**Background**

Rehabilitation clinics treat adults who cannot yet carry their own weight but need to practise stepping. Two therapists often hold the patient and move the legs by hand. We supply clinics through equipment dealers, who want a wheeled gait trainer that holds the patient upright and moves both legs through a walking pattern, run by one therapist.

**Goals**

- Patients up to 90 kg and 150 to 185 cm tall, entering from the front with no step or bar to cross.
- Up to 16 steps a minute, with at least 35° of hip swing and knee flexion to at least 50°.
- The patient is raised until the feet clear the floor by 30 mm at every leg length.
- Leg lengths are set between patients with no more than a hex key.
- 45 minutes of stepping away from the mains.
- Works cost below EUR 4,500 at 100 machines a year.

**Constraints**

- Passes a doorway 900 mm wide and 2.0 m high. Parked length at most 1.25 m.
- At most 120 kg without the patient, so that one person can push it.
- 24 V supply, 480 W at most.
- Loads: 450 N on each foot, and 450 N on one handhold.
- Patient and therapist each have a stop that cuts all drives without software. Without power, the patient can be let down and each leg moved.
- Drives stop and back off when a joint resists by 30 Nm more than in the taught stride. Lowering must never pull the feet into the floor.
- Gaps that close in motion follow ISO 13854: 25 mm for a finger, 120 mm for an arm.
- Indoor use, wiped with disinfectant.
- We build medical equipment in small series, with metalworking, woodworking, upholstery, finishing and electronics assembly in house. Regular suppliers provide castings, mouldings, extrusions, gears, printed parts and catalogue components.

## Design

**Holding a patient up without a gallows**

The first question is where the weight hangs. An overhead sling suits hoists, but a 185 cm patient with lifted feet puts the head near 1.9 m, and a bar and hook above that will not pass a 2.0 m doorway. I hold the patient from behind instead, in a waist belt and shoulder straps on a back pad, carried by a lifting carriage. The belt needs thigh loops, or a hanging patient can slip through; where they join the belt and how they pass the thigh cuffs has to be worked out and tried. The machine then stays at 1.63 m even with lift and back fully raised.

The hips sit at about 0.53 of stature, so 795 to 980 mm. Adding 26 mm of footplate, sole and insole, and 30 mm of clearance, the hip axis must reach at least 1,036 mm. Hanging toes need more. A 300 mm stroke takes the axis from 820 to 1,120 mm. It can start that high, because even at 150 cm the axis stands at 795 + 26 = 821 mm. Ending at 1,090 mm, it would leave the longest leg only 42 − 30 = 12 mm of clearance.

Patient and moving parts weigh about 145 kg, or 1.4 kN. One 6 kN patient-hoist actuator does this at 5 mm/s. Two lifting columns would need synchronising and a second drive, which the cost aim does not allow. The actuator's head pin runs in 240 mm slots in the carriage lugs, so it can push but not pull: if the feet touch down, the pin travels on and the carriage stays.

The patient hangs 400 mm ahead of the actuator. 900 N × 0.4 m = 360 Nm, taken by two 25 mm guide rods. The ball bushes in each sleeve are 170 mm apart, so each sees 360 / 0.17 / 2 = 1.06 kN. The carriage's own weight adds less than half of that, and the bushes are rated at 3.95 kN.

Each 40 × 40 × 2 post takes half the patient's moment at its foot: 180 Nm / 3,470 mm³ = 52 MPa in S235. The runners reach past the patient to the front castors, and both low cross members lie behind the posts, so the front is open. By the usual rule, three of the four castors share the 194 kg: 65 kg each. If one hangs free over a sill and the frame does not give, one of the others can carry half, or about 97 kg. That is too much for a 75 kg castor, so I take 125 kg castors with a 30 mm tread, 100 mm high and with 30 mm of offset. Sills must be tested.

**One motor for a hip and a knee**

A treadmill only helps a patient who can place a foot, so I drive the legs directly. A motor at each joint is the obvious layout. Four 10 A drives would take 40 A, and 480 W at 24 V allows 20. Two more gearmotors would also add about 9 kg and a large share of the cost. So each leg has one 180 W worm gearmotor, and a linkage makes the walking pattern.

A 50 mm crank pushes a 145 mm lever on the thigh: 2 × asin(50/145) = 40° of hip swing. A second crank pin drives a rocker on the hip axis, and a rod beside the thigh carries that motion to the shank. The knee moves from 4 to 59°. At 3,000 rpm and 360:1 the crank turns at 8.3 rpm, which is 16 steps a minute, with the legs half a turn apart.

I estimate 80 Nm at the crank with 450 N on a footplate and 499 mm from knee to insole, and up to 80 × 529 / 499 = 85 Nm with the longest shank, against 101 Nm rated. That reserve is thin and must be tested.

At mid-stroke the same crank can push with 137 / 0.05 = 2.7 kN at the motor's peak, or 400 Nm at the hip, and near the stroke's ends with more, which could injure someone. A slip clutch set by crank torque cannot tell joint load near the ends of the stroke. I measure at the leg: a load cell in each knee rod and a strain sensor on each upper thigh. The controller stops and backs off at 30 Nm over the taught stride, or if the sensors fall silent. The worms hold the legs without power, and a red knob under each gearbox frees its leg.

**Legs that change length**

At 0.245 of stature, thighs run from 368 to 453 mm. Each thigh bar slides in a T-slot of the upper thigh and has six settings from 375 to 475 mm. The levers at both ends of the knee rod are 80 mm, so thigh and rod form a parallelogram and the knee angles hold at every setting, provided the rod is set to match. One hole out tilts the shank by asin(20/80) = 14.5°, which is easy to see. Two M8 screws clamp the thigh, a lock pin sets the rod, and a star knob sets the shank over 160 mm.

The foot sits 85 mm inboard of the leg bar: 450 N × 85 mm = 38 Nm of side bending. The 12 mm thigh bar has 499 mm³ at an M8 screw hole, so at most 77 MPa from this bending in 6061-T6. At the hip, two 6006 bearings 15 mm apart take 2.6 kN each from this moment. The hip link's 1.6 kN, 19 mm outside their middle, can add about 2.8 kN to the outer one, which is rated at 8.3 kN static. At the knee, thrust washers take the moment, with shims chosen at assembly for 0.05 to 0.15 mm of end play.

**Fingers, arms and covers**

The cranks run behind aluminium guards. Hip link and drive rod leave through slots 9.8 and 11.8 mm wide, narrower than most adult fingers, though a thin fingertip could still enter, so a thin, flexible shutter on each rod must close its slot; a stiff one would be longer than the guard. The carriage stops 27 mm below the header. The armrests pass the side rails with 25 mm, but an arm would need 120 mm. Widening the frame by 95 mm a side would miss the doorway, so pressure-sensitive edges under the armrests and under the rails must stop the lift. The header needs one too, as the carriage beam rises to 37 mm below it.

The armrest tube is 25 × 25 × 2.5 stainless. 450 N at 325 mm gives about 100 MPa, so it would yield near 900 N.

**Making a hundred a year**

No mould or die pays at this volume. The frame is sawn and bent S235 tube, welded in a fixture and powder coated, with one bend radius for each round tube size. Plates are laser cut. The carriage's side plates are S355, because I estimate up to 284 MPa beside the front tube with 450 N on a footplate. That is 80% of yield, so the plates must be stiffened there, sized for fatigue at the welds. Covers are 1.2 to 2 mm folded aluminium to save mass. Leg bars are milled 6061-T6, and pins and hubs are turned. Back and arm pads are cut foam on plywood, and straps are cut and sewn webbing. Bearings, rod ends, castors, actuator, gearmotors, battery, screen and sensors are bought.

**Wiring**

The control box sits behind one post with a 24 V, 20 Ah battery. Motor and sensor cables hang in slack loops to the carriage, gripped by glands at both ends. The lift's cables run down inside the post. No cable crosses a knee. Stop buttons on the box and in the patient's handset each drop two relays in series. The lift is barred while the legs step.

**Assembly and service**

The frame is welded, coated and put on castors. The carriage is built on the bench with drives, legs and guide rods, then enters from the front as one unit. Its rod supports float 2 mm until the carriage has lined them up, and are then screwed fast. Rear guard, actuator, header, back, armrests and control box follow. The rear guard comes off with six screws to reach the motors.

**Check against the brief**

- 90 kg patient: missed until thigh loops keep a hanging patient in the belt. The hand sums hold for the posts, at 52 of 235 MPa, and the bushes, under 1.6 of 3.95 kN. Back post, back plate and their welds must be worked out; proof load to be tested.
- Stature: met for thighs and shanks to within 10 mm, half a hole pitch; the trunk's fit, with 80 mm of back travel, is to be tried. Knee to insole runs from 369 to 529 mm; 150 cm needs about 427 and 185 cm about 527. A lower shank 30 mm shorter would end at 499 mm and miss patients above about 175 cm.
- Open front: met; the runners are 690 mm apart, and nothing joins them ahead of the posts.
- One therapist: not shown. The hip axis starts at 820 mm, too high for a seated patient, so the way from chair to belt must be worked out.
- Hip and knee: met at 40° of swing and 59° of flexion.
- Cadence: 16 steps a minute at the motors' rated speed; to be tested under load.
- Foot clearance: about 42 mm estimated with the longest leg and hanging toes; to be tested.
- Length setting: met with a hex key, but the thigh takes two screws and a pin.
- Battery: met; 480 Wh at 480 W is 60 minutes, and 45 once the pack has aged to 75%, when it must be replaced.
- Doorway: met, 784 mm wide with castors trailing, 883 with them turned sideways, 1.63 m high.
- Parked length: met, 1.11 m at the longest thigh with castors trailing rearward. The toes reach further while stepping.
- Mass: met; 90 kg by groups, nearer 104 kg piece by piece.
- Supply: met. The gait motors' rated 2 × 10 A would take all of the 480 W, and screen and controls add up to 24 W. Short peaks of 2 × 13.5 A would reach 648 W. So the controller caps both motors together at 480 − 24 = 456 W, however full the battery is, at the cost of peak torque. The 85 Nm estimated, on both cranks at once, takes about 2 × 8.4 A × 24 V = 404 W.
- 450 N on each foot: missed in the side plates until they are stiffened, and then to be tested. Thigh bar at 77 MPa at most in side bending, without notch and fatigue at its tapped holes, which must be added; the rest of the leg and the crank drive to be tested.
- 450 N on a grip: the armrest tube holds at about 100 MPa; the height clamp, which grips by friction, is to be tested.
- Stops, lowering and leg release without power: provided; to be tested.
- 30 Nm limit: missed with one controller alone, and to be tested. It rests on sensors and software, with no mechanical limit behind them. A second controller, with its own gauges and crank sensors, must watch the same limit and drop the stop relays; a fixed limit high enough for a loaded foot would not protect a swinging leg.
- Feet not pulled down: provided by the slotted lugs only while the ankles yield. I estimate that the longest leg then uses 232 of their 240 mm on a level floor. Stiffly hanging toes touch after 42 mm and need 300 − 42 = 258 mm, so the slots must grow by at least 18 mm, and this is to be tested.
- ISO 13854: finger gaps met under the header with 27 mm, not assured beside the rails, where 25 mm leaves no tolerance and the armrests must sit further in, missed where the guide sleeves pass the posts with 15 mm, the lift lugs pass the actuator with 3 mm and the lift's head pin passes the control box with about 13 mm, missed for a thin fingertip at the guards' slots, and to be tested between the leg links; arm gap missed between armrest and side rail and under the header. Covers that allow the whole lift must keep fingers out of the gaps at posts, actuator and box.
- Disinfectant: to be tested on coatings and fabrics. Thigh pads, shin liners, insoles and shoulder sleeves are bare foam and need closed cells or wipeable covers.
- Cost: not costed, which must be done before release. One motor per leg, a single lift actuator, bought units and no tooling serve it.

The model that follows does not yet have the thigh loops, stiffened side plates, longer lug slots, armrests set further in, second controller, lift edges, shutters and covers. They hold up its release, because people can be hurt without them.

design.py (build123d, millimetres) builds the pieces and their assembly, and ends with product, the parts list, where each made piece names the folder of its shop programs. Its other words: bodies: what moves as one, the first standing still; joins: how the copies of a body hold; joints: a tree, each at 0 in the pose drawn; stops: copies that meet at the end of a range; loops: pins that close a linkage; cables: drawn only; order: each copy with the way it comes from, and how far; show: about six seconds of the product at work; bends: pressed aside as the other moves; carries: the load of its use; yearly: how many are made in a year; spec: the ratings, loads, sizes and flows of such a product; drives: what moves each axis; tools: tool points with their payload. Part 1 of 7:

FILE: design.py
"""Lower limb gait trainer: a wheeled portal, a lifting carriage and two crank-driven legs."""

import math

from build123d import *


SIDES = (1, -1)  # the patient's left, then the right
CLEAR = {3: 3.4, 4: 4.5, 5: 5.5, 6: 6.6, 8: 9, 10: 10.2}  # clearance holes by thread
CLINCH_HOLE = {4: 5.4, 5: 6.4}
STANDOFF_HOLE, RIVET_NUT_HOLE, COVER_HOLE, RIVET_HOLE, VENT_HOLE = 4.2, 7, 6, 4.2, 4
LEAD_IN, RUNNING_PLAY, PRESS = 0.5, 0.04, 0.02
SHEET, SHEET_R = 1.2, 1.5
WEBBING = 2
SEAM_W, SEAM_DEEP, SEAM_IN = 1.2, 0.25, 6
WIDE_WASHER, SUPPORT_WASHER = (5.3, 15, 1.2), (6.4, 17, 3)  # ISO 7093 M5 and DIN 6340 M6
M5_WASHER, M8_WASHER, M10_WASHER = (5.3, 10, 1), (8.4, 16, 1.6), (10.5, 20, 2)  # ISO 7089
M5_SINK = 11.2  # ISO 10642
CLAMP_STUD_L, SHANK_STUD_L = 20, 40
POWER_CABLE, SENSOR_CABLE, GLAND_H = 6, 4, 23
CABLE_TIE_W, CABLE_TIE_T, CABLE_TIE_Y, CABLE_TIE_XS = 4.8, 1.3, 115, (-300, -110)
CLIP_W, CLIP_T, CLIP_REACH = 10, 1.2, 10

# Frame
TUBE, TUBE_WALL, TUBE_R = 40, 2, 4
THIN_WALL, THIN_R = 1.5, 3  # the lighter tube of top beam and wing braces
FRAME_X = 365
RUNNER_FRONT, RUNNER_REAR = -645, 325
CASTOR_X, CASTOR_YS, CASTOR_TOP = 350, (-603, 280), 100
CASTOR_PAD = (70, 82, 10)
DECK = CASTOR_TOP + CASTOR_PAD[2] + TUBE  # top of the runners
POST_L = 1345
FRONT_CROSS, REAR_CROSS = (150, DECK - 2.5 * TUBE), (215, DECK - TUBE / 2)  # the heels swing over the first, and those of the longest legs over the second too
TIE_Z, TIE_X, BEARER_FRONT = DECK - 1.5 * TUBE, 40, 20
RAIL_D, RAIL_WALL, RAIL_R = 32, 1.5, 80
RAIL_Y, RAIL_Z = -578, 798
HAND_RAIL_Y, HAND_RAIL_Z, HAND_RAIL_COPE = -495, 985, 6
HOOP_D, HOOP_WALL, HOOP_R, HOOP_Z = 25, 1.5, 60, 625
FRONT_HOOP_Y, REAR_HOOP_Y, HOOP_COPE = -410, -183, 10
HANDLE_Y, HANDLE_Z = 130, 1185
POST_CABLE_ZS, POST_CABLE_HOLE, LOOP_BOTTOM = (220, 600), 16, 520

# Header
HEADER_W, HEADER_H, HEADER_D, HEADER_Y = 780, 260, 72, -30
HEADER_TOP_XS = (-250, 0, 250)
HEADER_BACK_ZS = (1320, 1430)
HEADER_SIDE_Y, HEADER_SIDE_HS = 33, (25, 230)

# Lift
LIFT_RANGE = (-90, 210)  # from short legs' toes at the floor to a finger's 25 mm under the header
GUIDE_X, GUIDE_D = 305, 25
GUIDE_BOTTOM, GUIDE_TOP = 492, 1288
SUPPORT_H, SUPPORT_IN, SUPPORT_OUT = 32, 28, 36
SUPPORT_SCREWS, SUPPORT_HOLE, PINCH_X = ((26, -11), (26, 11)), 10, -20  # each support floats 2 mm until the carriage has lined it up
LUG_L, LUG_T = 24, 8
SLEEVE_D, SLEEVE_BORE, SLEEVE_L, SLEEVE_Z = 50, 38, 240, 760
SLEEVE_RIM = 6
CIRCLIPS = {40: (1.75, 1.85, 1.25), 55: (2, 2.15, 1.5)}  # DIN 472 by bore: thickness, width and depth of the groove
LIFT_X, LIFT_Y, LIFT_PIN_Z, LIFT_TAB_T, LIFT_PIN_LS = -TIE_X, 50, 167, 6, (30, 60)
LIFT_FLOAT, LIFT_SLOT_W, LIFT_CHEEK_T, LIFT_CHEEK_GAP, LIFT_SPACER_L = 240, 10.4, 4, 47, 10.5  # the actuator only pushes
RELEASE_D, RELEASE_STEM, RELEASE_SUNK, RELEASE_H, RELEASE_TRAVEL = 26, 8, 20, 34, 10

# Carriage
BEAM_H, BEAM_WALL, BEAM_R, BEAM_Z, BEAM_COPE = 80, 2.5, 5, 950, 16
BEAM_SCREW_X, BEAM_SCREW_Z = 276, 964
PLATE_T = 6
FRONT_Y, FRONT_TUBE_Z, FRONT_TUBE_WALL = -178, 844, 3
PLATE_BOTTOM, PLATE_KNEE_Z, PLATE_WINDOW, PLATE_WINDOW_AT = 639, 750, (80, 72, 20), (-82, 878)
ARM_R, ARM_KNUCKLE_Y, ARM_TOP, ARM_BOTTOM, ARM_REAR = 30, -255, 968, 905, -120
ARM_BOLTS = ((-215, 936), (-140, 936))
PANEL_T, PANEL_W, PANEL_WINGS, PANEL_NOTCH_Z, PANEL_BOTTOM = 1.5, 300, 428, 812, 652
PANEL_RIVET_X, PANEL_RIVET_Z = 101, 700
PANEL_SCREW_X, FLOOR_REAR, FLOOR_SCREWS = 90, 12, ((-125, 4), (125, 4))
GUARD_W, GUARD_TOP, GUARD_VENT_Z, GUARD_SCREW_XS = 386, 975, 850, (-175, -90, 90, 175)
GUARD_POWER_GLANDS, GUARD_SENSOR_GLANDS = ((80, 830), (40, 830)), ((100, 865), (75, 865), (25, 865), (50, 865), (105, 830))
CRANK_GUARD_REAR, CRANK_GUARD_UP, CRANK_GUARD_DOWN = 78, 118, 80  # about the crank
STAY_D, STAY_L, STAY_THREAD, STAY = 12, 81, 13, (64, 84)  # behind the crank and clear of its sweep
NOSE_Y, NOSE_LEAN, NOSE_T, NOSE_ENDS, NOSE_CHEEK = -96, 10, 2, (-80, 112), 20  # the guard's front leans to stay 25 mm from the extended thigh
NOSE_NUTS, NOSE_NUT_BACK, NOSE_SCREWS, NOSE_FOOT_Y = (-65, 98), 12, ((-56, -66), (-68, 24)), -49
NOSE_SLOT_PLAY, NOSE_SLOT_L, NOSE_SLOT_AT = 0.9, 150, (13, 35)  # each slot ends 25 mm beyond its link's swing, to ISO 13854

# Gait linkage, in the plane (y, z); angles count from +y toward +z
LEG_X = 218
HIP = (-350, 910)
THIGH_L = 395  # as set
THIGH_SHORT, THIGH_LONG = 375, 475  # its first and last setting
CRANK = (-100, 720)
CRANK_R, CRANK_ANGLE = 50, 180
HIP_LEVER, HIP_LINK_L = 145, 278  # the hip swings from -11 to +29 degrees
RETURN_L, RETURN_ANGLE = 54, 55  # the second crank pin trails the first by 67 degrees
ROCKER_IN, ROCKER_SPREAD, DRIVE_ROD_L = 85, 110, 306  # the knee bends from 4 to 59 degrees
KNEE_LEVER = 80
HIP_RANGE, KNEE_RANGE = (-11, 30), (4, 59)  # flexion over one turn of the crank

# Leg joints; sizes named _U count outward from the middle of the thigh bar
THIGH_T, THIGH_W = 12, 40
THIGH_HEAD, THIGH_NECK_R = 88, 20
SIDE_PLATE_U, OUTER_ARM_U = -30, 20.4
ARM_SKIRT, ARM_SKIRT_R = (85, -21), 25  # from the hip; it covers the rocker's rear edge
SHAFT_D, SPIGOT_D, SPIGOT_L = 20, 16, 5.8
BEARING_BORE, BEARING_RACE, BEARING_D, BEARING_W, BEARING_GAP = 30, 43, 55, 13, 2  # two 6006 bearings
ROCKER_SHIM, HIP_SHIM = (20, 28, 0.5), (30, 42, 1.8)  # DIN 988
HUB_PILOT, HUB_PCD, HUB_THREAD, HUB_SCREWS = 62, 75, 5, 4  # one screw holds down the upper thigh's neck, which the foot's load lifts
HUB_L = 2 * BEARING_W + BEARING_GAP
HUB_U = THIGH_T / 2 - HUB_L
END_WASHER_D, END_WASHER_T, END_SINK, END_THREAD = 32, 4, 13.44, 14
ROCKER_U, ROCKER_T, ROCKER_EYE, ROCKER_SECTOR, BIG_BUSH_D = 10.2, 8, 12, 124, 23
ROCKER_HUB_U, ROCKER_SHOULDER, ROCKER_FLANGE, ROCKER_FLANGE_T, ROCKER_PCD = -21.9, 35, 62, 3.5, 48
CRANK_U, CRANK_T, CRANK_W = -18, 20, 40
CRANK_SHAFT_D, CRANK_SHOULDER, CRANK_PIN_D, CRANK_BUSH_D, COLLAR_D = 25, 30, 25, 28, 32
CRANK_HEX, RETURN_HEX, HEX_OVER, HEX_LEAD = 24, 21, 3, 2  # across flats; the corners are turned to HEX_OVER more
HIP_LINK_U, HIP_LINK_T, SMALL_BUSH_D = 7.2, 8, 12
PIN_COLLAR_L = 3.5
RETURN_U, RETURN_T = ROCKER_U + ROCKER_T, 12
BALL_SPACER_D, BALL_SPACER_L, ROD_ENGAGED, ROD_THREAD_L = 15, 4, 16, 26
ROCKER_SPACER_D, ROCKER_SPACER_FOOT = 24, 4
GEARBOX, GEARBOX_D, GEARBOX_SCREWS, GEARBOX_PILOT = 100, 70, 80, 40
WORM_X, WORM_Y, WORM_TOP, MOTOR_D, MOTOR_L, ENCODER_L = 40, 36, 60, 76, 160, 26
ENCODER_PLUGS = 22
KEY_SHAFT_DEPTH, KEY_HUB_DEPTH = 4, 3.3  # DIN 6885
SENSOR_R, SENSOR_GAP, SENSOR_L = 62, 1.5, 40
GAIT_RELEASE_X, GAIT_RELEASE_DROP, GAIT_RELEASE_BOSS = 22, 75, 20
SHIELD_L, SHIELD_REAR, SHIELD_GAP, SHIELD_FOOT, SHIELD_SCREW_PITCH, SHIELD_TOE = 120, 89, 2, 80, 60, 15  # about the hip link's pin

# Force sensing
CELL_D, CELL_L, CELL_STUD_L, CELL_FLATS = 20, 36, 14, 17
GAUGE, GAUGE_AT, GAUGE_PITCH, GAUGE_THREAD = (12, 34, 8), 67, 24, 10
TRANSMITTER, TRANSMITTER_PITCH, TRANSMITTER_EAR, TRANSMITTER_PLUGS, TRANSMITTER_PLUG_L = (80, 34, 26), 96, 2, 16, 8
FORCE_LEAD, LEAD_CLIP, LEAD_TIES, LEAD_TIE_W, LEAD_TIE_T = 2, (-240, 925), (245, 68), 2.5, 1  # the ties count from the knee rod's upper pin
LEAD_COIL_R, LEAD_COIL_PITCH, LEAD_COIL_TURNS = 15, 14, 2
LEAD_SLACK = ((-36, (-315, 875)), (-40, (-325, 835)))

# Shank; depths count down from the knee
FORK_W, FORK_GAP, FORK_FLOOR, FORK_L, THIGH_NOSE = 30, 14.1, 24, 62, 23.7
KNEE_PIN_D, KNEE_PIN_HEAD, KNEE_BUSH_D, KNEE_BUSH_L, KNEE_LEVER_T = 16, (24, 3), 18, 10, 10
KNEE_WASHER, KNEE_RECESS_D, KNEE_RECESS = (16.2, 30, 1.5), 31, 0.7  # thrust washers take the knee's side moment
KNEE_SHIM = (22, 30, 0.2)  # DIN 988, behind each thrust washer; the thickness is chosen at assembly for 0.05 to 0.15 of end play
LEVER_SCREWS = ((-11, -45), (11, -45))
BAR_W, BAR_D, BAR_L = 24, 46, 244
TONGUE_Y, TONGUE_L, TONGUE_R, POCKET_TOP, GROOVE_END, GROOVE_R = 4, 340, 9, 248, 262, 7  # the bar's tongue takes the bending off the knob
LIP_W, UNDERCUT_END, UNDERCUT_R = 3, 265, 10  # the lower shank's lips hold the tongue at every length
SHANK_KNOB, SHANK_TRAVEL, KNOB_SPACER_D, KNOB_SPACER_L = (13.5, -234), 160, 12, 22
SEAT_PITCH = 20  # the knob's stud goes through one hole of a row
SEAT_ZS = [SHANK_KNOB[1] + step for step in range(0, SHANK_TRAVEL + 1, SEAT_PITCH)]
SLIDER_IN, SLIDER_OUT, SLIDER_D, SLIDER_TOP, SLIDER_L, SLIDER_PLAY = -26, 18, 36, FORK_L, 308, 0.1
KNOB_SLOT = 8.4
ANKLE, ANKLE_BOSS_D, ANKLE_BOSS_TOP = (35, -298), 48, 280  # the pins pass behind the tongue
ANKLE_SWING, ANKLE_SPRING_R, ANKLE_SPRING_D, ANKLE_STOP_R, DOWEL_D, DOWEL_L, SPRING_DOWEL_L, DOWEL_PRESS, STOP_SLOT_W = 10, 28, 30, 55, 10, 60, 22, 0.03, 10.4
YOKE_T, YOKE_DROP, YOKE_W, YOKE_GAP, YOKE_FRONT, YOKE_REAR, YOKE_R = 8, 87, 50, 46.4, -64, 48, 9
YOKE_SCREWS = [(u, y) for u in (-22, 22) for y in (-55, 40)]

# Thigh length; the thigh bar and the knee rod are drawn out by the same number of holes, which have the shank's pitch
THIGH_STEPS = range(0, THIGH_LONG - THIGH_SHORT + 1, SEAT_PITCH)
THIGH_SHUT = THIGH_SHORT - 1  # both meet their stops just past the first hole
UPPER_THIGH_L, UPPER_THIGH_R, THIGH_WEB_AT, THIGH_WEB_T = 350, 2, 172, 6
THIGH_BAR_L, THIGH_BAR_W, THIGH_SCREWS, THIGH_SCREW_L = 190, 32, (12, 52), 20  # the screws count from the bar's top
REBATE_W, REBATE_DEEP, REBATE_R, REBATE_END = 2, 2.5, 4, 24  # for the upper thigh's lips
THIGH_LIP_T, THIGH_LIP_PLAY, THIGH_UNDERCUT_PLAY = 2, 0.25, 0.4  # each side, before the powder coat
ROD_TUBE_D, ROD_TUBE_WALL, ROD_TUBE_L, ROD_STUD_SUNK, KNEE_ROD_L, JAM_NUT_H = 13.5, 1.6, 230, 12, 160, 5
ROD_PIN_D, ROD_PIN_HOLE, ROD_PIN_AT, ROD_PIN_GRIP, ROD_PIN_TIP, ROD_PIN_OUT = 5, 5.1, 15, 15, 6, 24  # its place counts from the tube's mouth

# Cuffs
THIGH_CUFF_U, THIGH_CUFF_W, THIGH_CUFF_AT, THIGH_CUFF_L = -101, 180, THIGH_L - 135, 200
THIGH_CUFF_FRONT, THIGH_CUFF_BACK, THIGH_CUFF_R, THIGH_SHELL_T, THIGH_PAD_T = -34, 80, 62, 3, 8
CUFF_SCREWS, CUFF_SPACER_D = (23, -60), 20  # up the thigh from the cuff's middle
SHELL_RELIEF, PAD_RELIEF = 65, 50  # the back is cut away above the hollow of the knee, and the pad overhangs the edge
CUFF_RIVET_Y, CUFF_RIVET_PITCH, UPPER_RIVET_X, LOWER_RIVET_Y = -22, 40, 18, 9
THIGH_STRAP_W, THIGH_STRAP_FRONT, THIGH_STRAP_END, THIGH_STRAP_R = 85, -58, -12, 20
STRAP_PATCH, STRAP_PATCH_X, STRAP_HEM = (64, 36), 34, 60
STRAP_TAG, STRAP_TAG_X = (30, 36), -42
STRAP_LOOP_X, STRAP_LOOP_BAR, STRAP_LOOP_GAP = -14, 5, 10
UPPER_STRAP_Z, LOWER_STRAP_Z, LOWER_STRAP_DROP = 66, -36, 34
THIGH_HOOK, SHIN_HOOK, SHIN_LOOP, FOOT_HOOK, FOOT_LOOP = (40, 80), (60, 80), (100, 80), (86, 36), (46, 36)  # hook and loop tapes
SHIN_U, SHIN_W, SHIN_FRONT, SHIN_R = -106, 152, -64, 46  # outside of the shell
SHIN_SHELL_T, SHIN_SHELL_TOP, SHIN_BOTTOM, SHIN_WRAP = 5, 38, 140, 55
LINER_T, LINER_TOP = 15, 14
SHIN_STRAP_W, SHIN_STRAP_BACK, SHIN_STRAP_LAP = 90, 60, 100
SHIN_SCREW_X, SHIN_SCREW_DEPTHS = 15, (109, 128)
BRACKET_T, BRACKET_R, BRACKET_TOP, BRACKET_END_U = 6, 16, 97, -148
BRACKET_SCREWS = ((-12, -115), (-12, -190))

# Sandal, about a point a little ahead of the ankle axis
SANDAL_U, SANDAL_AHEAD, FOOTPLATE_T, SOLE_T, INSOLE_T = -85, 17, 10, 12, 4
HEEL_Y, HEEL_W, TOE_Y, BALL_W, WAIST_YS = 75, 76, -175, 100, (-45, -85)
INSTEP_STRAP, TOE_STRAP = (-68, 82), (-115, 50)  # middle, height
FOOT_STRAP_W, FOOT_STRAP_LAP, FOOT_STRAP_TAB = 38, 23, 65
HEEL_STRAP_Z, HEEL_STRAP_W = 22, 25
SOLE_SCREW_YS, SOLE_SINK_D, SOLE_SINK = (45, INSTEP_STRAP[0], TOE_STRAP[0]), 16, 5

# Back support
BACK_POST_L, BACK_TRAVEL, BACK_SLEEVE, BACK_SLEEVE_L, BACK_KNOB_Z = 345, 80, 45, 120, 1060
LOCK_PIN_Z, LOCK_PIN_D, LOCK_PIN_HOLE, LOCK_PIN_TIP, LOCK_PIN_OUT = 1095, 8, 8.2, 8, 56
BACK_PLATE_T, BACK_PLATE_W, BACK_PLATE_H, BACK_SCREWS = 4, 170, 170, (140, 140)
BACK_WING_H, BELT_SLEEVE, BELT_STRIP = 80, (5.3, 8, 6), (24, 110, 3)
BRACE_L, BRACE_CAP_T, BRACE_WINDOW, BRACE_WINDOW_X, BACK_WINDOW, BACK_WINDOW_AT = 184, 3, (130, 26), 105, (38, 50), (50, 58)
BACK_PAD, BACK_PAD_Z = (316, 410, 20), 1094  # width, height, corner
BACK_BOARD_T, BACK_FOAM_T, PAD_EDGE, COVER_T = 12, 50, 12, 1
BELT_Z, BELT_H, BELT_T, BELT_FRONT, BELT_LAP, BELT_CORNER = 1032, 120, 8, -293, 58, 25
BELT_FOLD, BELT_TAIL, HOOK_TAPE = 100, 190, (100, 100)  # the empty belt's spare length lies folded behind it
BELT_PATCH, BELT_PATCH_X, BELT_PATCH_R = (100, 116), -102, 22
BELT_POST_Y, BELT_POST_W, BELT_POST_H, BELT_SCREW_PITCH = -235, 40, 134, 70
SHOULDER_X, SHOULDER_W, SHOULDER_SCREW_Z = 92, 38, 1250
SHOULDER_TOP, SHOULDER_BOTTOM = (-262, 1335), (-350, 932)
BUCKLE_Y, STRAP_TURN, SHOULDER_TAIL, ANCHOR_SCREW_Z = -300, 9, 330, 925  # the tail lets the strap out
SHOULDER_PAD, SHOULDER_PAD_AT = (50, 14, 215), (82, 128)  # each sleeve slides along its strap

# Armrests
ARMREST_X, ARMREST_Y, ARMREST_TUBE, ARMREST_WALL, ARMREST_TUBE_R = 304, -165, 25, 2.5, 4
ARMREST_SLEEVE, ARMREST_SLEEVE_WALL, ARMREST_SLEEVE_R, ARMREST_SLEEVE_L, ARMREST_SLEEVE_TOP, ARMREST_KNOB_Z = 32, 3, 5, 110, 870, 778
OUTRIGGER_W, OUTRIGGER_H, OUTRIGGER_Z, OUTRIGGER_COPE, BOSS_D, BOSS_L = 30, 50, 838, 20, 18, 12
ARMREST_RAISED, ARMREST_TRAVEL = (4, 26), 180  # left, right
ARMREST_POST_UP, ARMREST_POST_DOWN = 84, 325
GRIP_REACH, GRIP_RISE, ARMREST_R = 325, 60, 50
GRIP_D, GRIP_BORE, GRIP_L, STUB_SUNK, STUB_WALL = 32, 20, 128, 8, 2
ARM_PAD, ARM_PAD_Y, ARM_PAD_IN, ARM_BOARD_T, ARM_FOAM_T, ARM_SCREW_PITCH = (70, 180, 30), -140, 16, 9, 25, 100  # pad and grip pass the rails with the 25 mm of ISO 13854

# Control box
BOX_X, BOX_Y, BOX_Z = -240, 60, 735  # middle of its front wall's lower edge
BOX_W, BOX_D, BOX_H, BOX_LIP = 290, 150, 320, 20
BOX_ARM_HS, BOX_ARM_T, BOX_ARM_W, BOX_ARM_X, BOX_SCREW_X = (70, 240), 6, 30, -135, 110
BOX_ANGLE, BOX_ANGLE_L = 13, 130
LID_SCREWS = [(x, h) for x in (-134, 134) for h in (30, 290)]
SCREEN_AT, SCREEN, SCREEN_CUT = (42, 76), (186, 126, 5), (174, 114, 32)
STOP_AT, SWITCH_AT = (-82, 112), (-95, 45)
SOCKET_Y, SOCKET_HS, GLAND_HOLE = 110, (265, 205), {16: 16.2, 12: 12.2}  # handset and charger
SOCKET_THREAD, SOCKET_FRONT, SOCKET_BACK, SOCKET_BORE, SOCKET_PINS, PLUG_L = 16, 11.5, 7.5, 13.2, 7.6, 39  # GX16
POWER_GLANDS = ((-10, 50), (30, 50), (70, 50))  # lift, left and right motor
SENSOR_GLANDS = ((5, 24), (30, 24), (55, 24), (80, 24), (-20, 24), (105, 24))
BATTERY, BATTERY_Y, BATTERY_STRAP_T, BATTERY_FOOT, BATTERY_PLUG_X = (200, 75, 110), 106, 2, 15, -77
BOARD, BOARD_H, STANDOFF_L, SINK_Y, SINK_H = (200, 130, 1.6), 185, 8, -31, 38.1
BOARD_HOLES = [(x, y) for x in (-95, 30, 95) for y in (-60, 60)]
MAIN_FUSE_AT, MAIN_FUSE_PEG = (88, -38), 2.4
BOARD_PLUGS = {"battery": (77, -55), "switch": (88, 36), "lift": (10, -55), "left motor": (-30, -55), "right motor": (-70, -55), "charger": (88, 20), "stop": (77, 58), "screen": (56, 58), "handset": (15, 58),
               "lift position": (41, 58), "left encoder": (-5, 58), "left home": (-30, 58), "right encoder": (-55, 58), "right home": (-80, 58), "leg forces": (68, 40)}
HANDSET, HOLDER_AT, HOLDER_H, HOLDER_RIVETS = (62, 20, 150), (80, 70), 90, (35, 75)
HOLDER_RETURN, HANDSET_STOP_H, HANDSET_STOP_D, HANDSET_STOP_TRAVEL = 10, 130, 24, 3


def polar(centre, radius, angle):
    return (centre[0] + radius * math.cos(math.radians(angle)), centre[1] + radius * math.sin(math.radians(angle)))


def heading(start, end):
    return math.degrees(math.atan2(end[1] - start[1], end[0] - start[0]))


def lever_angle(pin, lever, rod):
    """How a lever hangs from the hip when a rod joins it to a crank pin."""
    far = math.dist(HIP, pin)
    return heading(HIP, pin) - math.degrees(math.acos((lever**2 + far**2 - rod**2) / (2 * lever * far)))


CRANK_PIN = polar(CRANK, CRANK_R, CRANK_ANGLE)
RETURN_PIN = polar(CRANK_PIN, RETURN_L, RETURN_ANGLE)
THIGH_ANGLE = lever_angle(CRANK_PIN, HIP_LEVER, HIP_LINK_L)
ROCKER_ANGLE = lever_angle(RETURN_PIN, ROCKER_IN, DRIVE_ROD_L)
LEVER_ANGLE = ROCKER_ANGLE + ROCKER_SPREAD
FLEXION = -90 - THIGH_ANGLE  # of hip and knee alike, since the shank hangs plumb
KNEE = polar(HIP, THIGH_L, THIGH_ANGLE)
THIGH_PIN = polar(HIP, HIP_LEVER, THIGH_ANGLE)
ROCKER_IN_PIN = polar(HIP, ROCKER_IN, ROCKER_ANGLE)
ROCKER_OUT_PIN = polar(HIP, KNEE_LEVER, LEVER_ANGLE)
LEVER_PIN = polar(KNEE, KNEE_LEVER, LEVER_ANGLE)
SENSOR = polar(CRANK, SENSOR_R, CRANK_ANGLE)

# Centre lines of the bent tubes, as corners in (y, z) from the tube's start
SIDE_RAIL_PATH = [(0, 0), (0, RAIL_Z - DECK), (-TUBE / 2 - RAIL_Y, RAIL_Z - DECK)]
HAND_RAIL_RISE = HAND_RAIL_Z - RAIL_Z - HAND_RAIL_COPE
HAND_RAIL_PATH = [(0, 0), (0, HAND_RAIL_RISE), (-TUBE / 2 - HAND_RAIL_Y, HAND_RAIL_RISE)]
FRONT_HOOP_PATH = [(0, 0), (0, HOOP_Z - DECK), (RAIL_Y + HOOP_COPE - FRONT_HOOP_Y, HOOP_Z - DECK)]
REAR_HOOP_PATH = [(0, 0), (0, HOOP_Z - DECK), (-TUBE / 2 - REAR_HOOP_Y, HOOP_Z - DECK)]
HANDLE_PATH = [(0, 0), (0, HANDLE_Y - TUBE / 2), (2 * FRAME_X, HANDLE_Y - TUBE / 2), (2 * FRAME_X, 0)]
ARMREST_PATH = [(0, 0), (ARMREST_TUBE / 2 - GRIP_REACH, 0), (ARMREST_TUBE / 2 - GRIP_REACH, GRIP_RISE)]

# Ball bush, star knob and stop button
BALL_BUSH_D, BALL_BUSH_L = 40, 58
KNOB_D, KNOB_H, KNOB_HUB, KNOB_ANCHOR = 40, 26, 14, (4.5, 15)
STOP_D, STOP_THREAD_L, STOP_COLLAR, STOP_COLLAR_H, STOP_TRAVEL = 22, 13, 29.5, 11, 5
STOP_HEAD, STOP_HEAD_H, STOP_RISE, STOP_DEEP, STOP_BLOCK_L = 40, 19, 39, 47, 38

# Shoulder screw, ISO 7379, and tee nut
SHOULDER_SCREW_D, SHOULDER_SCREW_B, SHOULDER_SCREW_NECKW = 10, 13, 2.8
TEE_NUT_BARREL, TEE_NUT_H, TEE_NUT_FLANGE, TEE_NUT_T = 6.5, 8, 17, 1.2

# Castor
CASTOR_D = 75  # wheel diameter
CASTOR_W = 30  # tread width
CASTOR_H = 100  # total height, floor to plate top
CASTOR_PL = 77  # plate length
CASTOR_PW = 67  # plate width
CASTOR_PT = 2.5  # plate thickness
CASTOR_HX = 61.5  # bolt holes apart, along the plate's length
CASTOR_HY = 51.5  # bolt holes apart, along its width
CASTOR_HOLE = 8.2  # bolt hole
CASTOR_OFF = 30  # axle behind the swivel axis
CASTOR_HUB = 32  # hub length, between the fork's legs
CASTOR_AXLE = 8  # axle bolt
CASTOR_T = 2.5  # fork sheet thickness
CASTOR_RACE = 50  # diameter of the swivel bearing
CASTOR_RH = 9  # height of the swivel bearing

# Linear actuator
LIFT_RET = 690  # pin to pin, drawn in; with the stroke added when out
LIFT_PIN = 10.2  # pin holes
LIFT_LUG = 28  # rear eye's width and thickness
LIFT_SLOT = 6.2  # slot across both eyes for a flat tab, 0 in solid eyes that go inside a fork
LIFT_ROD = 25  # rod diameter, also the front eye's thickness
LIFT_TUBE = 38  # tube diameter
LIFT_MOTOR = 46  # motor diameter
LIFT_OFF = 46  # tube's axis to motor's axis
LIFT_CAN = 92  # motor length above the gearbox
LIFT_GEAR = 45  # gearbox height
LIFT_GLANDS = (-7, 7)  # glands of the motor's and the potentiometer's lead, under the gearbox
LIFT_GLAND_L = 11  # their length

# Rod end, ISO 12240-4
ROD_END_D = 10  # bore in the ball (H7)
ROD_END_TH = 10  # thread
ROD_END_B = 14  # ball width
ROD_END_C = 10.5  # eye width
ROD_END_HEAD = 26  # eye diameter
ROD_END_BALL = 19.05  # ball diameter
ROD_END_H = 43  # ball's centre to the end of the shank
ROD_END_TL = 20  # thread length
ROD_END_NECK = 15  # shank diameter
ROD_END_AF = 17  # hexagon across flats
ROD_END_HEX = 6.5  # hexagon length

# Rocker switch
SWITCH_L = 31  # rim length, in front of the panel
SWITCH_W = 25  # rim width
SWITCH_RIM = 2.2  # rim thickness
SWITCH_CUT_L = 28.5  # cut-out length
SWITCH_CUT_W = 22  # cut-out width
SWITCH_PANEL_MIN = 0.8  # thinnest panel
SWITCH_PANEL_MAX = 3  # thickest panel
SWITCH_DEPTH = 17  # body depth behind the panel's front, without the tabs
SWITCH_TILT = 8  # tilt of the rocker to either side
SWITCH_TAB_W = 6.3  # width of the push-on tabs
SWITCH_TAB_L = 9  # length of the tabs
SWITCH_TABS = [[0, -5.5], [0, 5.5], [10, -5.5], [10, 5.5]]  # tabs' places, x and y

# Parallel key, DIN 6885
KEY_B = 8  # width
KEY_H = 7  # height
KEY_L = 20  # length
KEY_CHAMFER = 0.3  # chamfer of the long edges

# Rivet nut
RIVET_NUT_D = 5  # thread
RIVET_NUT_BODY = 6.9  # body diameter
RIVET_NUT_HEAD = 7.9  # head diameter
RIVET_NUT_HT = 0.6  # head thickness
RIVET_NUT_L = 12.5  # whole length before setting
RIVET_NUT_TL = 5.5  # threaded length, at the far end
RIVET_NUT_NECK = 5.6  # bore of the thin-walled neck

# Spring pin, ISO 8752
SPRING_PIN_D = 5  # nominal diameter: that of the drilled hole
SPRING_PIN_L = 40  # length
SPRING_PIN_WALL = 1  # wall thickness
SPRING_PIN_CHAMFER = 1  # length of the tapered ends
SPRING_PIN_SLOT = 0.6  # slot width, fitted

# Clamping lever
CLAMP_L = 78  # lever length, from the axis to the tip
CLAMP_D = 8  # thread diameter
CLAMP_STUD = 20  # stud length below the seat
CLAMP_HUB = 22  # hub diameter
CLAMP_COLLAR = 16  # diameter of the insert's seat
CLAMP_SEAT = 8  # height of the insert below the hub
CLAMP_HH = 31  # height of the hub's top over the seat
CLAMP_H = 47  # height of the lever's tip over the seat
CLAMP_LIFT = 4  # lift that frees the teeth

# Side-release buckle
BUCKLE_W = 43.5  # width
BUCKLE_H = 8.5  # thickness
BUCKLE_SOCKET = 41  # length of the socket
BUCKLE_PLUG = 22  # length of the plug outside the socket
BUCKLE_SLOT = 4  # length of a strap slot
BUCKLE_SLOTS = (-35, 8, 16)  # their middles, from the socket's mouth
BUCKLE_WALL = 1.5  # wall over the prongs
BUCKLE_RING = 7.5  # length of the socket's closed mouth
BUCKLE_DEEP = 30  # depth of the pocket for the prongs

# Sizes that follow from the others
CROSS_L = 2 * FRAME_X - TUBE
TIE_FRONT, TIE_REAR = FRONT_CROSS[0] - TUBE / 2, REAR_CROSS[0] + TUBE / 2
DROP_L = 2 * TUBE
SUPPORT_ZS = (GUIDE_BOTTOM, GUIDE_TOP - SUPPORT_H)  # each stands on its lug
HEADER_Z = DECK + POST_L + RIVET_NUT_HT + SHEET - HEADER_H
REAR_FACE = TUBE / 2 + RIVET_NUT_HT  # where covers lie on their rivet nuts
LIFT_TOP_Z = LIFT_PIN_Z + LIFT_RET - LIFT_RANGE[0]
BEAM_L = 2 * (GUIDE_X - BEAM_COPE)
FRONT_TUBE_L, FRONT_TUBE_Y = 2 * (LEG_X + SIDE_PLATE_U), FRONT_Y + TUBE / 2
BACK_POST_Z = FRONT_TUBE_Z + TUBE / 2
PANEL_TOP = BACK_POST_Z + RIVET_NUT_HT + PANEL_T
BACK_PLATE_Y = FRONT_TUBE_Y - BACK_SLEEVE / 2
BACK_BOARD_Y = BACK_PLATE_Y - BACK_PLATE_T
BACK_FACE_Y = BACK_BOARD_Y - BACK_BOARD_T - BACK_FOAM_T - COVER_T
BACK_NUTS = [(i * BACK_SCREWS[0] / 2, BACK_KNOB_Z - BACK_PAD_Z + j * BACK_SCREWS[1] / 2) for i in SIDES for j in SIDES]
STRAP_NUTS = [(s * SHOULDER_X, z - BACK_PAD_Z) for z in (SHOULDER_SCREW_Z, ANCHOR_SCREW_Z) for s in SIDES]
ARM_NUTS = [(ARM_PAD_IN, j * ARM_SCREW_PITCH / 2) for j in SIDES]
ARMREST_STOP_DEPTH = ARMREST_TUBE / 2 + ARMREST_SLEEVE_L + ARMREST_TRAVEL + 4.25  # to the axis of an M5 cap screw
OUTRIGGER_REACH = -ARMREST_Y - ARMREST_SLEEVE / 2
FORK_SPAN = OUTER_ARM_U - SIDE_PLATE_U - PLATE_T
ROCKER_HUB_L, ROCKER_SEAT_L = ROCKER_U + ROCKER_T - ROCKER_HUB_U, THIGH_T / 2 - ROCKER_HUB_U
BEARING_SEAT = BEARING_BORE + PRESS / 2  # 30 k6
CRANK_PIN_L = RETURN_U + RETURN_T - CRANK_U
KNEE_PIN_L = FORK_W + KNEE_LEVER_T + 1  # long, so that its end washer leaves the fork free
DRIVE_ROD_U = RETURN_U + RETURN_T + BALL_SPACER_L + ROD_END_B / 2
KNEE_ROD_U = ROCKER_U - BALL_SPACER_L - 2 * M10_WASHER[2] - ROD_END_B / 2
ROD_START = ROD_END_H - ROD_ENGAGED  # from a rod end's pin to the rod in it
ROD_TUBE_MOUTH = THIGH_SHUT - ROD_END_H - CELL_L - JAM_NUT_H  # from the upper pin; the load cell's jam nut stops on it
ROD_SEATS = [THIGH_SHORT - ROD_TUBE_MOUTH + ROD_PIN_AT - ROD_START - CELL_L + step for step in THIGH_STEPS]
THIGH_SLOT_END = THIGH_SHUT - THIGH_BAR_L  # from the hip; the bar's top stops on it
THIGH_SEATS = sorted({THIGH_SHORT - THIGH_BAR_L + screw + step for screw in THIGH_SCREWS for step in THIGH_STEPS})
THIGH_SCREW_XS, CUFF_SCREW_XS = [screw - THIGH_BAR_L for screw in THIGH_SCREWS], [THIGH_CUFF_AT - THIGH_L - z for z in CUFF_SCREWS]  # from the knee
PLATE_FACE_U = SIDE_PLATE_U + PLATE_T
NOSE = Plane((0, NOSE_Y, 0), x_dir=(1, 0, 0), z_dir=(0, *polar((0, 0), 1, 90 + NOSE_LEAN)))
NOSE_SLOTS = [(u - PLATE_FACE_U, along, link + 2 * NOSE_SLOT_PLAY) for u, along, link in zip((HIP_LINK_U + HIP_LINK_T / 2, DRIVE_ROD_U), NOSE_SLOT_AT, (HIP_LINK_T, ROD_END_TH))]
ROCKER_SPACER_L = RETURN_T + BALL_SPACER_L
LEVER_SPACER_L = FORK_W / 2 - KNEE_ROD_U - ROD_END_B / 2
CUFF_SPACER_L = -THIGH_CUFF_U - THIGH_CUFF_W / 2 - THIGH_T / 2
STRAP_FLAT = THIGH_CUFF_W / 2 - THIGH_STRAP_R
STRAP_KINK = STRAP_LOOP_X + STRAP_LOOP_GAP / 2 + STRAP_LOOP_BAR + WEBBING
LOWER_STRAP_SLOPE = math.degrees(math.atan2(LOWER_STRAP_DROP, STRAP_FLAT - STRAP_KINK))
CLOSING_ZS = (UPPER_STRAP_Z, LOWER_STRAP_Z - LOWER_STRAP_DROP)
UPPER_HOOK_X = THIGH_CUFF_R - THIGH_CUFF_W / 2 + THIGH_HOOK[0] / 2
LOWER_HOOK_Y = THIGH_STRAP_FRONT + WEBBING / 2 + THIGH_STRAP_R + THIGH_HOOK[0] / 2
YOKE_U, YOKE_HALF = (SLIDER_IN + SLIDER_OUT) / 2, YOKE_GAP / 2 + YOKE_T
ANKLE_DROPS = (0, ANKLE_SPRING_R, ANKLE_STOP_R)  # pivot, spring and stop
FOOT_STRAP_SIDE = BALL_W / 2 + 1.5 * WEBBING
ON_BASE = (Align.CENTER, Align.CENTER, Align.MIN)
HANGING = (Align.CENTER, Align.CENTER, Align.MAX)


# Features that many pieces share
def facing(point, way):
    """A place whose z axis points that way: out of a hole, or from a screw's tip to its head."""
    return Location(Plane(point, z_dir=way))


def band(path, radius, thick):
    """The section of bent sheet or webbing whose middle runs through the corners of path; radius is inside each bend."""
    points = [Vector(p) for p in path]
    radii = radius if isinstance(radius, tuple) else (radius,) * (len(path) - 2)
    ways = [(b - a).normalized() for a, b in zip(points, points[1:])]
    lefts = [Vector(-w.Y, w.X) for w in ways]
    mitres = [lefts[0], *((a + b) / (1 + a.dot(b)) for a, b in zip(lefts, lefts[1:])), lefts[-1]]
    with BuildSketch() as section:
        with BuildLine():
            for side in SIDES:
                outside = [side * a.cross(b).Z < 0 for a, b in zip(ways, ways[1:])]
                FilletPolyline(*[p + m * side * thick / 2 for p, m in zip(points, mitres)], radius=[r + thick * o for r, o in zip(radii, outside)])
            for end in (0, -1):
                Line(points[end] + mitres[end] * thick / 2, points[end] - mitres[end] * thick / 2)
        make_face()
    return section.sketch


def lever(start, start_r, end, end_r):
    """Two round eyes joined by their tangents."""
    way, spread = heading(start, end), math.degrees(math.acos((start_r - end_r) / math.dist(start, end)))
    with BuildSketch() as outline:
        with BuildLine():
            ThreePointArc(polar(start, start_r, way + spread), polar(start, start_r, way + 180), polar(start, start_r, way - spread))
            Line(polar(start, start_r, way - spread), polar(end, end_r, way - spread))
            ThreePointArc(polar(end, end_r, way - spread), polar(end, end_r, way), polar(end, end_r, way + spread))
            Line(polar(end, end_r, way + spread), polar(start, start_r, way + spread))
        make_face()
    return outline.sketch


def box_tube(length, width=TUBE, height=TUBE, wall=TUBE_WALL, corner=TUBE_R):
    with BuildPart() as tube:
        with BuildSketch():
            RectangleRounded(width, height, corner)
            RectangleRounded(width - 2 * wall, height - 2 * wall, corner - wall, mode=Mode.SUBTRACT)
        extrude(amount=length)
    return tube.part


def bent_tube(path, radius, diameter, wall):
    with BuildPart() as tube:
        with BuildLine(Plane.YZ) as centre:
            FilletPolyline(*path, radius=radius)
        with BuildSketch():
            Circle(diameter / 2)
            Circle(diameter / 2 - wall, mode=Mode.SUBTRACT)
        sweep(path=centre.line)
    return tube.part


def spacer(diameter, bore, length):
    with BuildPart() as ring:
        Cylinder(diameter / 2, length, align=ON_BASE)
        chamfer(ring.edges().filter_by(GeomType.CIRCLE), LEAD_IN)
        Hole(bore / 2)
    return ring.part


def end_edges(part):
    """The circles on both end faces of a turned piece."""
    levels = part.edges().filter_by(GeomType.CIRCLE).group_by(Axis.Z)
    return levels[0] + levels[-1]


def mouths(part, *diameters):
    """The mouths of the through bores of those sizes."""
    return part.edges().filter_by(GeomType.CIRCLE).filter_by(lambda e: e.is_closed and any(abs(2 * e.radius - d) < 0.01 for d in diameters))


def cushion(size, height, grow=0):
    with BuildPart() as block:
        with BuildSketch():
            RectangleRounded(size[0] + 2 * grow, size[1] + 2 * grow, size[2] + grow)
        extrude(amount=height + grow)
        fillet(block.edges().group_by(Axis.Z)[-1], PAD_EDGE + grow)
    return block.part


def pad_board(size, thick, nuts):
    with BuildPart() as board:
        with BuildSketch():
            RectangleRounded(*size)
            with Locations(*nuts):
                Circle(TEE_NUT_BARREL / 2, mode=Mode.SUBTRACT)
        extrude(amount=thick)
    return board.part


def pad_cover(size, height):
    with BuildPart() as cover:
        add(cushion(size, height, COVER_T))
        add(cushion(size, height), mode=Mode.SUBTRACT)
    return cover.part


def patch(size, corner):
    with BuildPart() as cloth:
        with BuildSketch():
            RectangleRounded(*size, corner)
        extrude(amount=WEBBING)
    return cloth.part


def seam(size, corner):
    """The line of stitches that holds the binding round a piece of cloth."""
    with BuildSketch() as line:
        for inset, mode in ((SEAM_IN - SEAM_W / 2, Mode.ADD), (SEAM_IN + SEAM_W / 2, Mode.SUBTRACT)):
            RectangleRounded(size[0] - 2 * inset, size[1] - 2 * inset, corner - inset, mode=mode)
    return line.sketch


def other_hand(part, about=Plane.YZ):
    with BuildPart() as twin:
        mirror(part, about=about)
    return twin.part


# Frame: welded in a fixture, then powder coated
def make_runner():
    return box_tube(RUNNER_REAR - RUNNER_FRONT)


def make_post():
    with BuildPart() as post:
        add(box_tube(POST_L))
        with Locations(*[facing((0, TUBE / 2, z - DECK), (0, 1, 0)) for z in HEADER_BACK_ZS]):
            Hole(RIVET_NUT_HOLE / 2, TUBE_WALL)
    return post.part


def make_cable_post():
    with BuildPart() as post:
        add(make_post())
        with Locations(*[facing((0, TUBE / 2, z - DECK), (0, 1, 0)) for z in POST_CABLE_ZS]):
            Hole(POST_CABLE_HOLE / 2, TUBE_WALL)
    return post.part


def make_cross_member():
    with BuildPart() as tube:
        add(box_tube(CROSS_L))
        with Locations(facing((0, -TUBE / 2, CROSS_L / 2), (0, -1, 0))):  # lets the air out during welding
            Hole(VENT_HOLE / 2, TUBE_WALL)
    return tube.part


def make_drop_tube():  # hangs the front cross member under the runner
    return box_tube(DROP_L)


def make_cross_tie():
    return box_tube(TIE_REAR - TIE_FRONT)


def make_lift_bearer():  # reaches forward between the feet
    return box_tube(TIE_REAR - BEARER_FRONT)


def make_top_beam():
    with BuildPart() as beam:
        add(box_tube(CROSS_L, wall=THIN_WALL, corner=THIN_R))
        with Locations(*[facing((0, TUBE / 2, CROSS_L / 2 + x), (0, 1, 0)) for x in HEADER_TOP_XS]):
            Hole(RIVET_NUT_HOLE / 2, THIN_WALL)
    return beam.part


def make_side_rail():
    return bent_tube(SIDE_RAIL_PATH, RAIL_R, RAIL_D, RAIL_WALL)


def make_hand_rail():
    with BuildPart() as rail:
        add(bent_tube(HAND_RAIL_PATH, RAIL_R, RAIL_D, RAIL_WALL))
        with Locations(facing((0, 0, -HAND_RAIL_COPE), (0, 1, 0))):  # coped to sit on the side rail
            Cylinder(RAIL_D / 2, 2 * RAIL_D, mode=Mode.SUBTRACT)
    return rail.part

def make_front_hoop():
    with BuildPart() as hoop:
        add(bent_tube(FRONT_HOOP_PATH, HOOP_R, HOOP_D, HOOP_WALL))
        with Locations((0, RAIL_Y - FRONT_HOOP_Y, HOOP_Z - DECK)):  # coped to the side rail's leg
            Cylinder(RAIL_D / 2, 2 * HOOP_D, mode=Mode.SUBTRACT)
    return hoop.part


def make_rear_hoop():
    return bent_tube(REAR_HOOP_PATH, HOOP_R, HOOP_D, HOOP_WALL)


def make_push_handle():
    return bent_tube(HANDLE_PATH, HOOP_R, HOOP_D, HOOP_WALL)


def make_castor_pad():
    with BuildPart() as pad:
        with BuildSketch():
            RectangleRounded(CASTOR_PAD[0], CASTOR_PAD[1], 6)
            with GridLocations(CASTOR_HY, CASTOR_HX, 2, 2):  # M8, the castor's bolt pattern
                Circle(4, mode=Mode.SUBTRACT)
        extrude(amount=CASTOR_PAD[2])
    return pad.part


def make_support_lug():
    with BuildPart() as lug:
        with BuildSketch():
            with Locations((FRAME_X - TUBE / 2 - GUIDE_X - LUG_L / 2, 0)):
                RectangleRounded(LUG_L, TUBE, 2)
            with Locations(*SUPPORT_SCREWS):  # M6
                Circle(3, mode=Mode.SUBTRACT)
        extrude(amount=LUG_T)
    return lug.part


def make_lift_foot():
    rise = LIFT_PIN_Z - TIE_Z - TUBE / 2
    with BuildPart() as tab:
        with BuildSketch() as outline:
            with Locations((0, -rise)):
                Rectangle(50, rise + 11.5, align=(Align.CENTER, Align.MIN))
            fillet(outline.vertices().group_by(Axis.Y)[-1], 10)
            Circle(LIFT_PIN / 2, mode=Mode.SUBTRACT)
        extrude(amount=LIFT_TAB_T)
    return tab.part


def make_box_arm():
    with BuildPart() as arm:
        extrude(band([(BOX_ARM_X, TUBE / 2 - BOX_Y), (BOX_ARM_X, -BOX_ARM_T / 2), (BOX_SCREW_X + 15, -BOX_ARM_T / 2)], BOX_ARM_T, BOX_ARM_T), BOX_ARM_W / 2, both=True)
        with Locations(*[facing((s * BOX_SCREW_X, 0, 0), (0, 1, 0)) for s in SIDES]):  # M6
            Hole(3)
    return arm.part


# Header
def make_header():
    side, fold = (HEADER_W - SHEET) / 2, SHEET + SHEET_R
    with BuildPart() as header:
        with BuildSketch():
            add(band([(-side, HEADER_D), (-side, SHEET / 2), (side, SHEET / 2), (side, HEADER_D)], SHEET_R, SHEET))
        extrude(amount=HEADER_H - fold)
        with BuildSketch(Plane.YZ):
            add(band([(SHEET / 2, 0), (SHEET / 2, HEADER_H - SHEET / 2), (HEADER_D, HEADER_H - SHEET / 2)], SHEET_R, SHEET))
        extrude(amount=HEADER_W / 2 - fold, both=True)
        with Locations(*[(x, -HEADER_Y, HEADER_H) for x in HEADER_TOP_XS]):
            Hole(COVER_HOLE / 2)
        with Locations(*[facing((0, HEADER_SIDE_Y - HEADER_Y, h), (1, 0, 0)) for h in HEADER_SIDE_HS]):
            Hole(CLEAR[4] / 2)
    return header.part


def make_header_back():
    side, depth = HEADER_W / 2 - 1.5 * SHEET, HEADER_Y + HEADER_D - REAR_FACE
    with BuildPart() as back:
        with BuildSketch():
            add(band([(-side, depth), (-side, SHEET / 2), (side, SHEET / 2), (side, depth)], SHEET_R, SHEET))
        extrude(amount=HEADER_H - 2)
        with Locations(*[facing((s * FRAME_X, 0, z - HEADER_Z), (0, 1, 0)) for s in SIDES for z in HEADER_BACK_ZS]):
            Hole(COVER_HOLE / 2)
        with Locations(*[facing((0, HEADER_SIDE_Y - REAR_FACE, h), (1, 0, 0)) for h in HEADER_SIDE_HS]):
            Hole(CLINCH_HOLE[4] / 2)
    return back.part


# Lift guides
def make_guide_rod():
    with BuildPart() as rod:
        Cylinder(GUIDE_D / 2, GUIDE_TOP - GUIDE_BOTTOM, align=ON_BASE)
        chamfer(end_edges(rod), 2 * LEAD_IN)
    return rod.part


def make_rod_support():
    with BuildPart() as block:
        with BuildSketch():
            with Locations(((SUPPORT_OUT - SUPPORT_IN) / 2, 0)):
                RectangleRounded(SUPPORT_OUT + SUPPORT_IN, TUBE, 3)
            Circle(GUIDE_D / 2, mode=Mode.SUBTRACT)
            with Locations(*SUPPORT_SCREWS):
                Circle(SUPPORT_HOLE / 2, mode=Mode.SUBTRACT)
        extrude(amount=SUPPORT_H / 2, both=True)
        chamfer(mouths(block, GUIDE_D), LEAD_IN)
        with Locations(facing((PINCH_X, -TUBE / 2, 0), (0, -1, 0))):  # M6 pinch screw across the slit
            CounterBoreHole(3, CLEAR[6] / 2, TUBE / 2)
        Box(SUPPORT_IN, 2, SUPPORT_H, align=(Align.MAX, Align.CENTER, Align.CENTER), mode=Mode.SUBTRACT)
    return block.part


# Carriage: welded, with the bush seats and hip bores cut in line afterwards
def make_guide_sleeve():
    _, groove_w, groove_depth = CIRCLIPS[BALL_BUSH_D]
    with BuildPart() as sleeve:
        Cylinder(SLEEVE_D / 2, SLEEVE_L, align=ON_BASE)
        with Locations(facing((0, 0, 0), (0, 0, -1)), facing((0, 0, SLEEVE_L), (0, 0, 1))):  # seats of the 25 x 40 x 58 ball bushes
            CounterBoreHole(SLEEVE_BORE / 2, BALL_BUSH_D / 2, SLEEVE_RIM + BALL_BUSH_L)
            with Locations((0, 0, -SLEEVE_RIM)):  # DIN 472 groove
                Cylinder(BALL_BUSH_D / 2 + groove_depth, groove_w, align=ON_BASE, mode=Mode.SUBTRACT)
        chamfer(end_edges(sleeve), LEAD_IN)
    return sleeve.part


def make_carriage_beam():
    with BuildPart() as beam:
        add(box_tube(BEAM_L, TUBE, BEAM_H, BEAM_WALL, BEAM_R))
        with Locations(*[facing((0, 0, BEAM_L / 2 + s * GUIDE_X), (0, 1, 0)) for s in SIDES]):  # coped to the sleeves
            Hole(SLEEVE_D / 2)
        with Locations(*[facing((TUBE / 2, 0, BEAM_L / 2 + x), (1, 0, 0)) for x in GUARD_SCREW_XS]):
            Hole(RIVET_NUT_HOLE / 2, BEAM_WALL)
        with Locations(*[facing((-TUBE / 2, BEAM_SCREW_Z - BEAM_Z, BEAM_L / 2 + s * BEAM_SCREW_X), (-1, 0, 0)) for s in SIDES]):  # welding vents, shut by screws
            Hole(RIVET_NUT_HOLE / 2, BEAM_WALL)
    return beam.part


def make_lift_lug():  # rests on the actuator's pin, which runs on down the slot once the feet or anything else bear the carriage
    reach, half = TUBE / 2 - LIFT_Y, 11
    with BuildPart() as lug:
        with BuildSketch() as outline:
            Polygon((reach, -10), (-half, -20), (-half, -LIFT_FLOAT - half), (half, -LIFT_FLOAT - half), (half, 20), (reach, 35), align=None)
            fillet(outline.vertices().filter_by(lambda v: v.X > reach), 5)
            with Locations((0, -LIFT_FLOAT / 2)):
                SlotOverall(LIFT_FLOAT + SHOULDER_SCREW_D, LIFT_SLOT_W, rotation=90, mode=Mode.SUBTRACT)
        extrude(amount=LIFT_CHEEK_T)
    return lug.part


def make_lift_spacer():
    return spacer(M10_WASHER[1], CLEAR[10], LIFT_SPACER_L)


def from_hip(y, z):
    return (y - HIP[0], z - HIP[1])


def hip_arm():
    """The arm that reaches forward and down to the hip."""
    knuckle, half = from_hip(ARM_KNUCKLE_Y, (ARM_TOP + ARM_BOTTOM) / 2), (ARM_TOP - ARM_BOTTOM) / 2
    with BuildSketch() as arm:
        with Locations(knuckle):
            Rectangle(ARM_REAR - ARM_KNUCKLE_Y, 2 * half, align=(Align.MIN, Align.CENTER))
        fillet(arm.vertices().group_by(Axis.X)[-1], 12)
        add(lever((0, 0), ARM_R, knuckle, half))
        Circle(SPIGOT_D / 2, mode=Mode.SUBTRACT)
    return arm.sketch


def make_side_plate():
    top, ledge = BEAM_Z + BEAM_H / 2 - 2 * BEAM_R, BEAM_Z - BEAM_H / 2
    corners = [(FRONT_Y, PLATE_BOTTOM), (-TUBE / 2, PLATE_BOTTOM), (-TUBE / 2, PLATE_KNEE_Z), (TUBE / 2 - BEAM_R, ledge), (-TUBE / 2, ledge), (-TUBE / 2, top), (ARM_REAR, top), (FRONT_Y, ARM_TOP)]
    with BuildPart() as plate:
        with BuildSketch():
            Polygon(*[from_hip(*c) for c in corners], align=None)
            add(hip_arm())
            with Locations(from_hip(*CRANK)):  # the gearbox's pilot and screws
                Circle(GEARBOX_PILOT / 2 + 0.2, mode=Mode.SUBTRACT)
                with GridLocations(GEARBOX_SCREWS, GEARBOX_SCREWS, 2, 2):
                    Circle(CLEAR[8] / 2, mode=Mode.SUBTRACT)
                with Locations(STAY):
                    Circle(COVER_HOLE / 2, mode=Mode.SUBTRACT)
                with Locations(*NOSE_SCREWS):  # M4
                    Circle(2, mode=Mode.SUBTRACT)
            with Locations(from_hip(*LEAD_CLIP)):  # M4
                Circle(2, mode=Mode.SUBTRACT)
            with Locations(from_hip(*PLATE_WINDOW_AT)):  # lightening window
                RectangleRounded(*PLATE_WINDOW, mode=Mode.SUBTRACT)
            with Locations(*[from_hip(*b) for b in ARM_BOLTS]):
                Circle(CLEAR[8] / 2, mode=Mode.SUBTRACT)
            with Locations(from_hip(*SENSOR)):  # M8 x 1
                Circle(4, mode=Mode.SUBTRACT)
        extrude(amount=PLATE_T)
    return plate.part
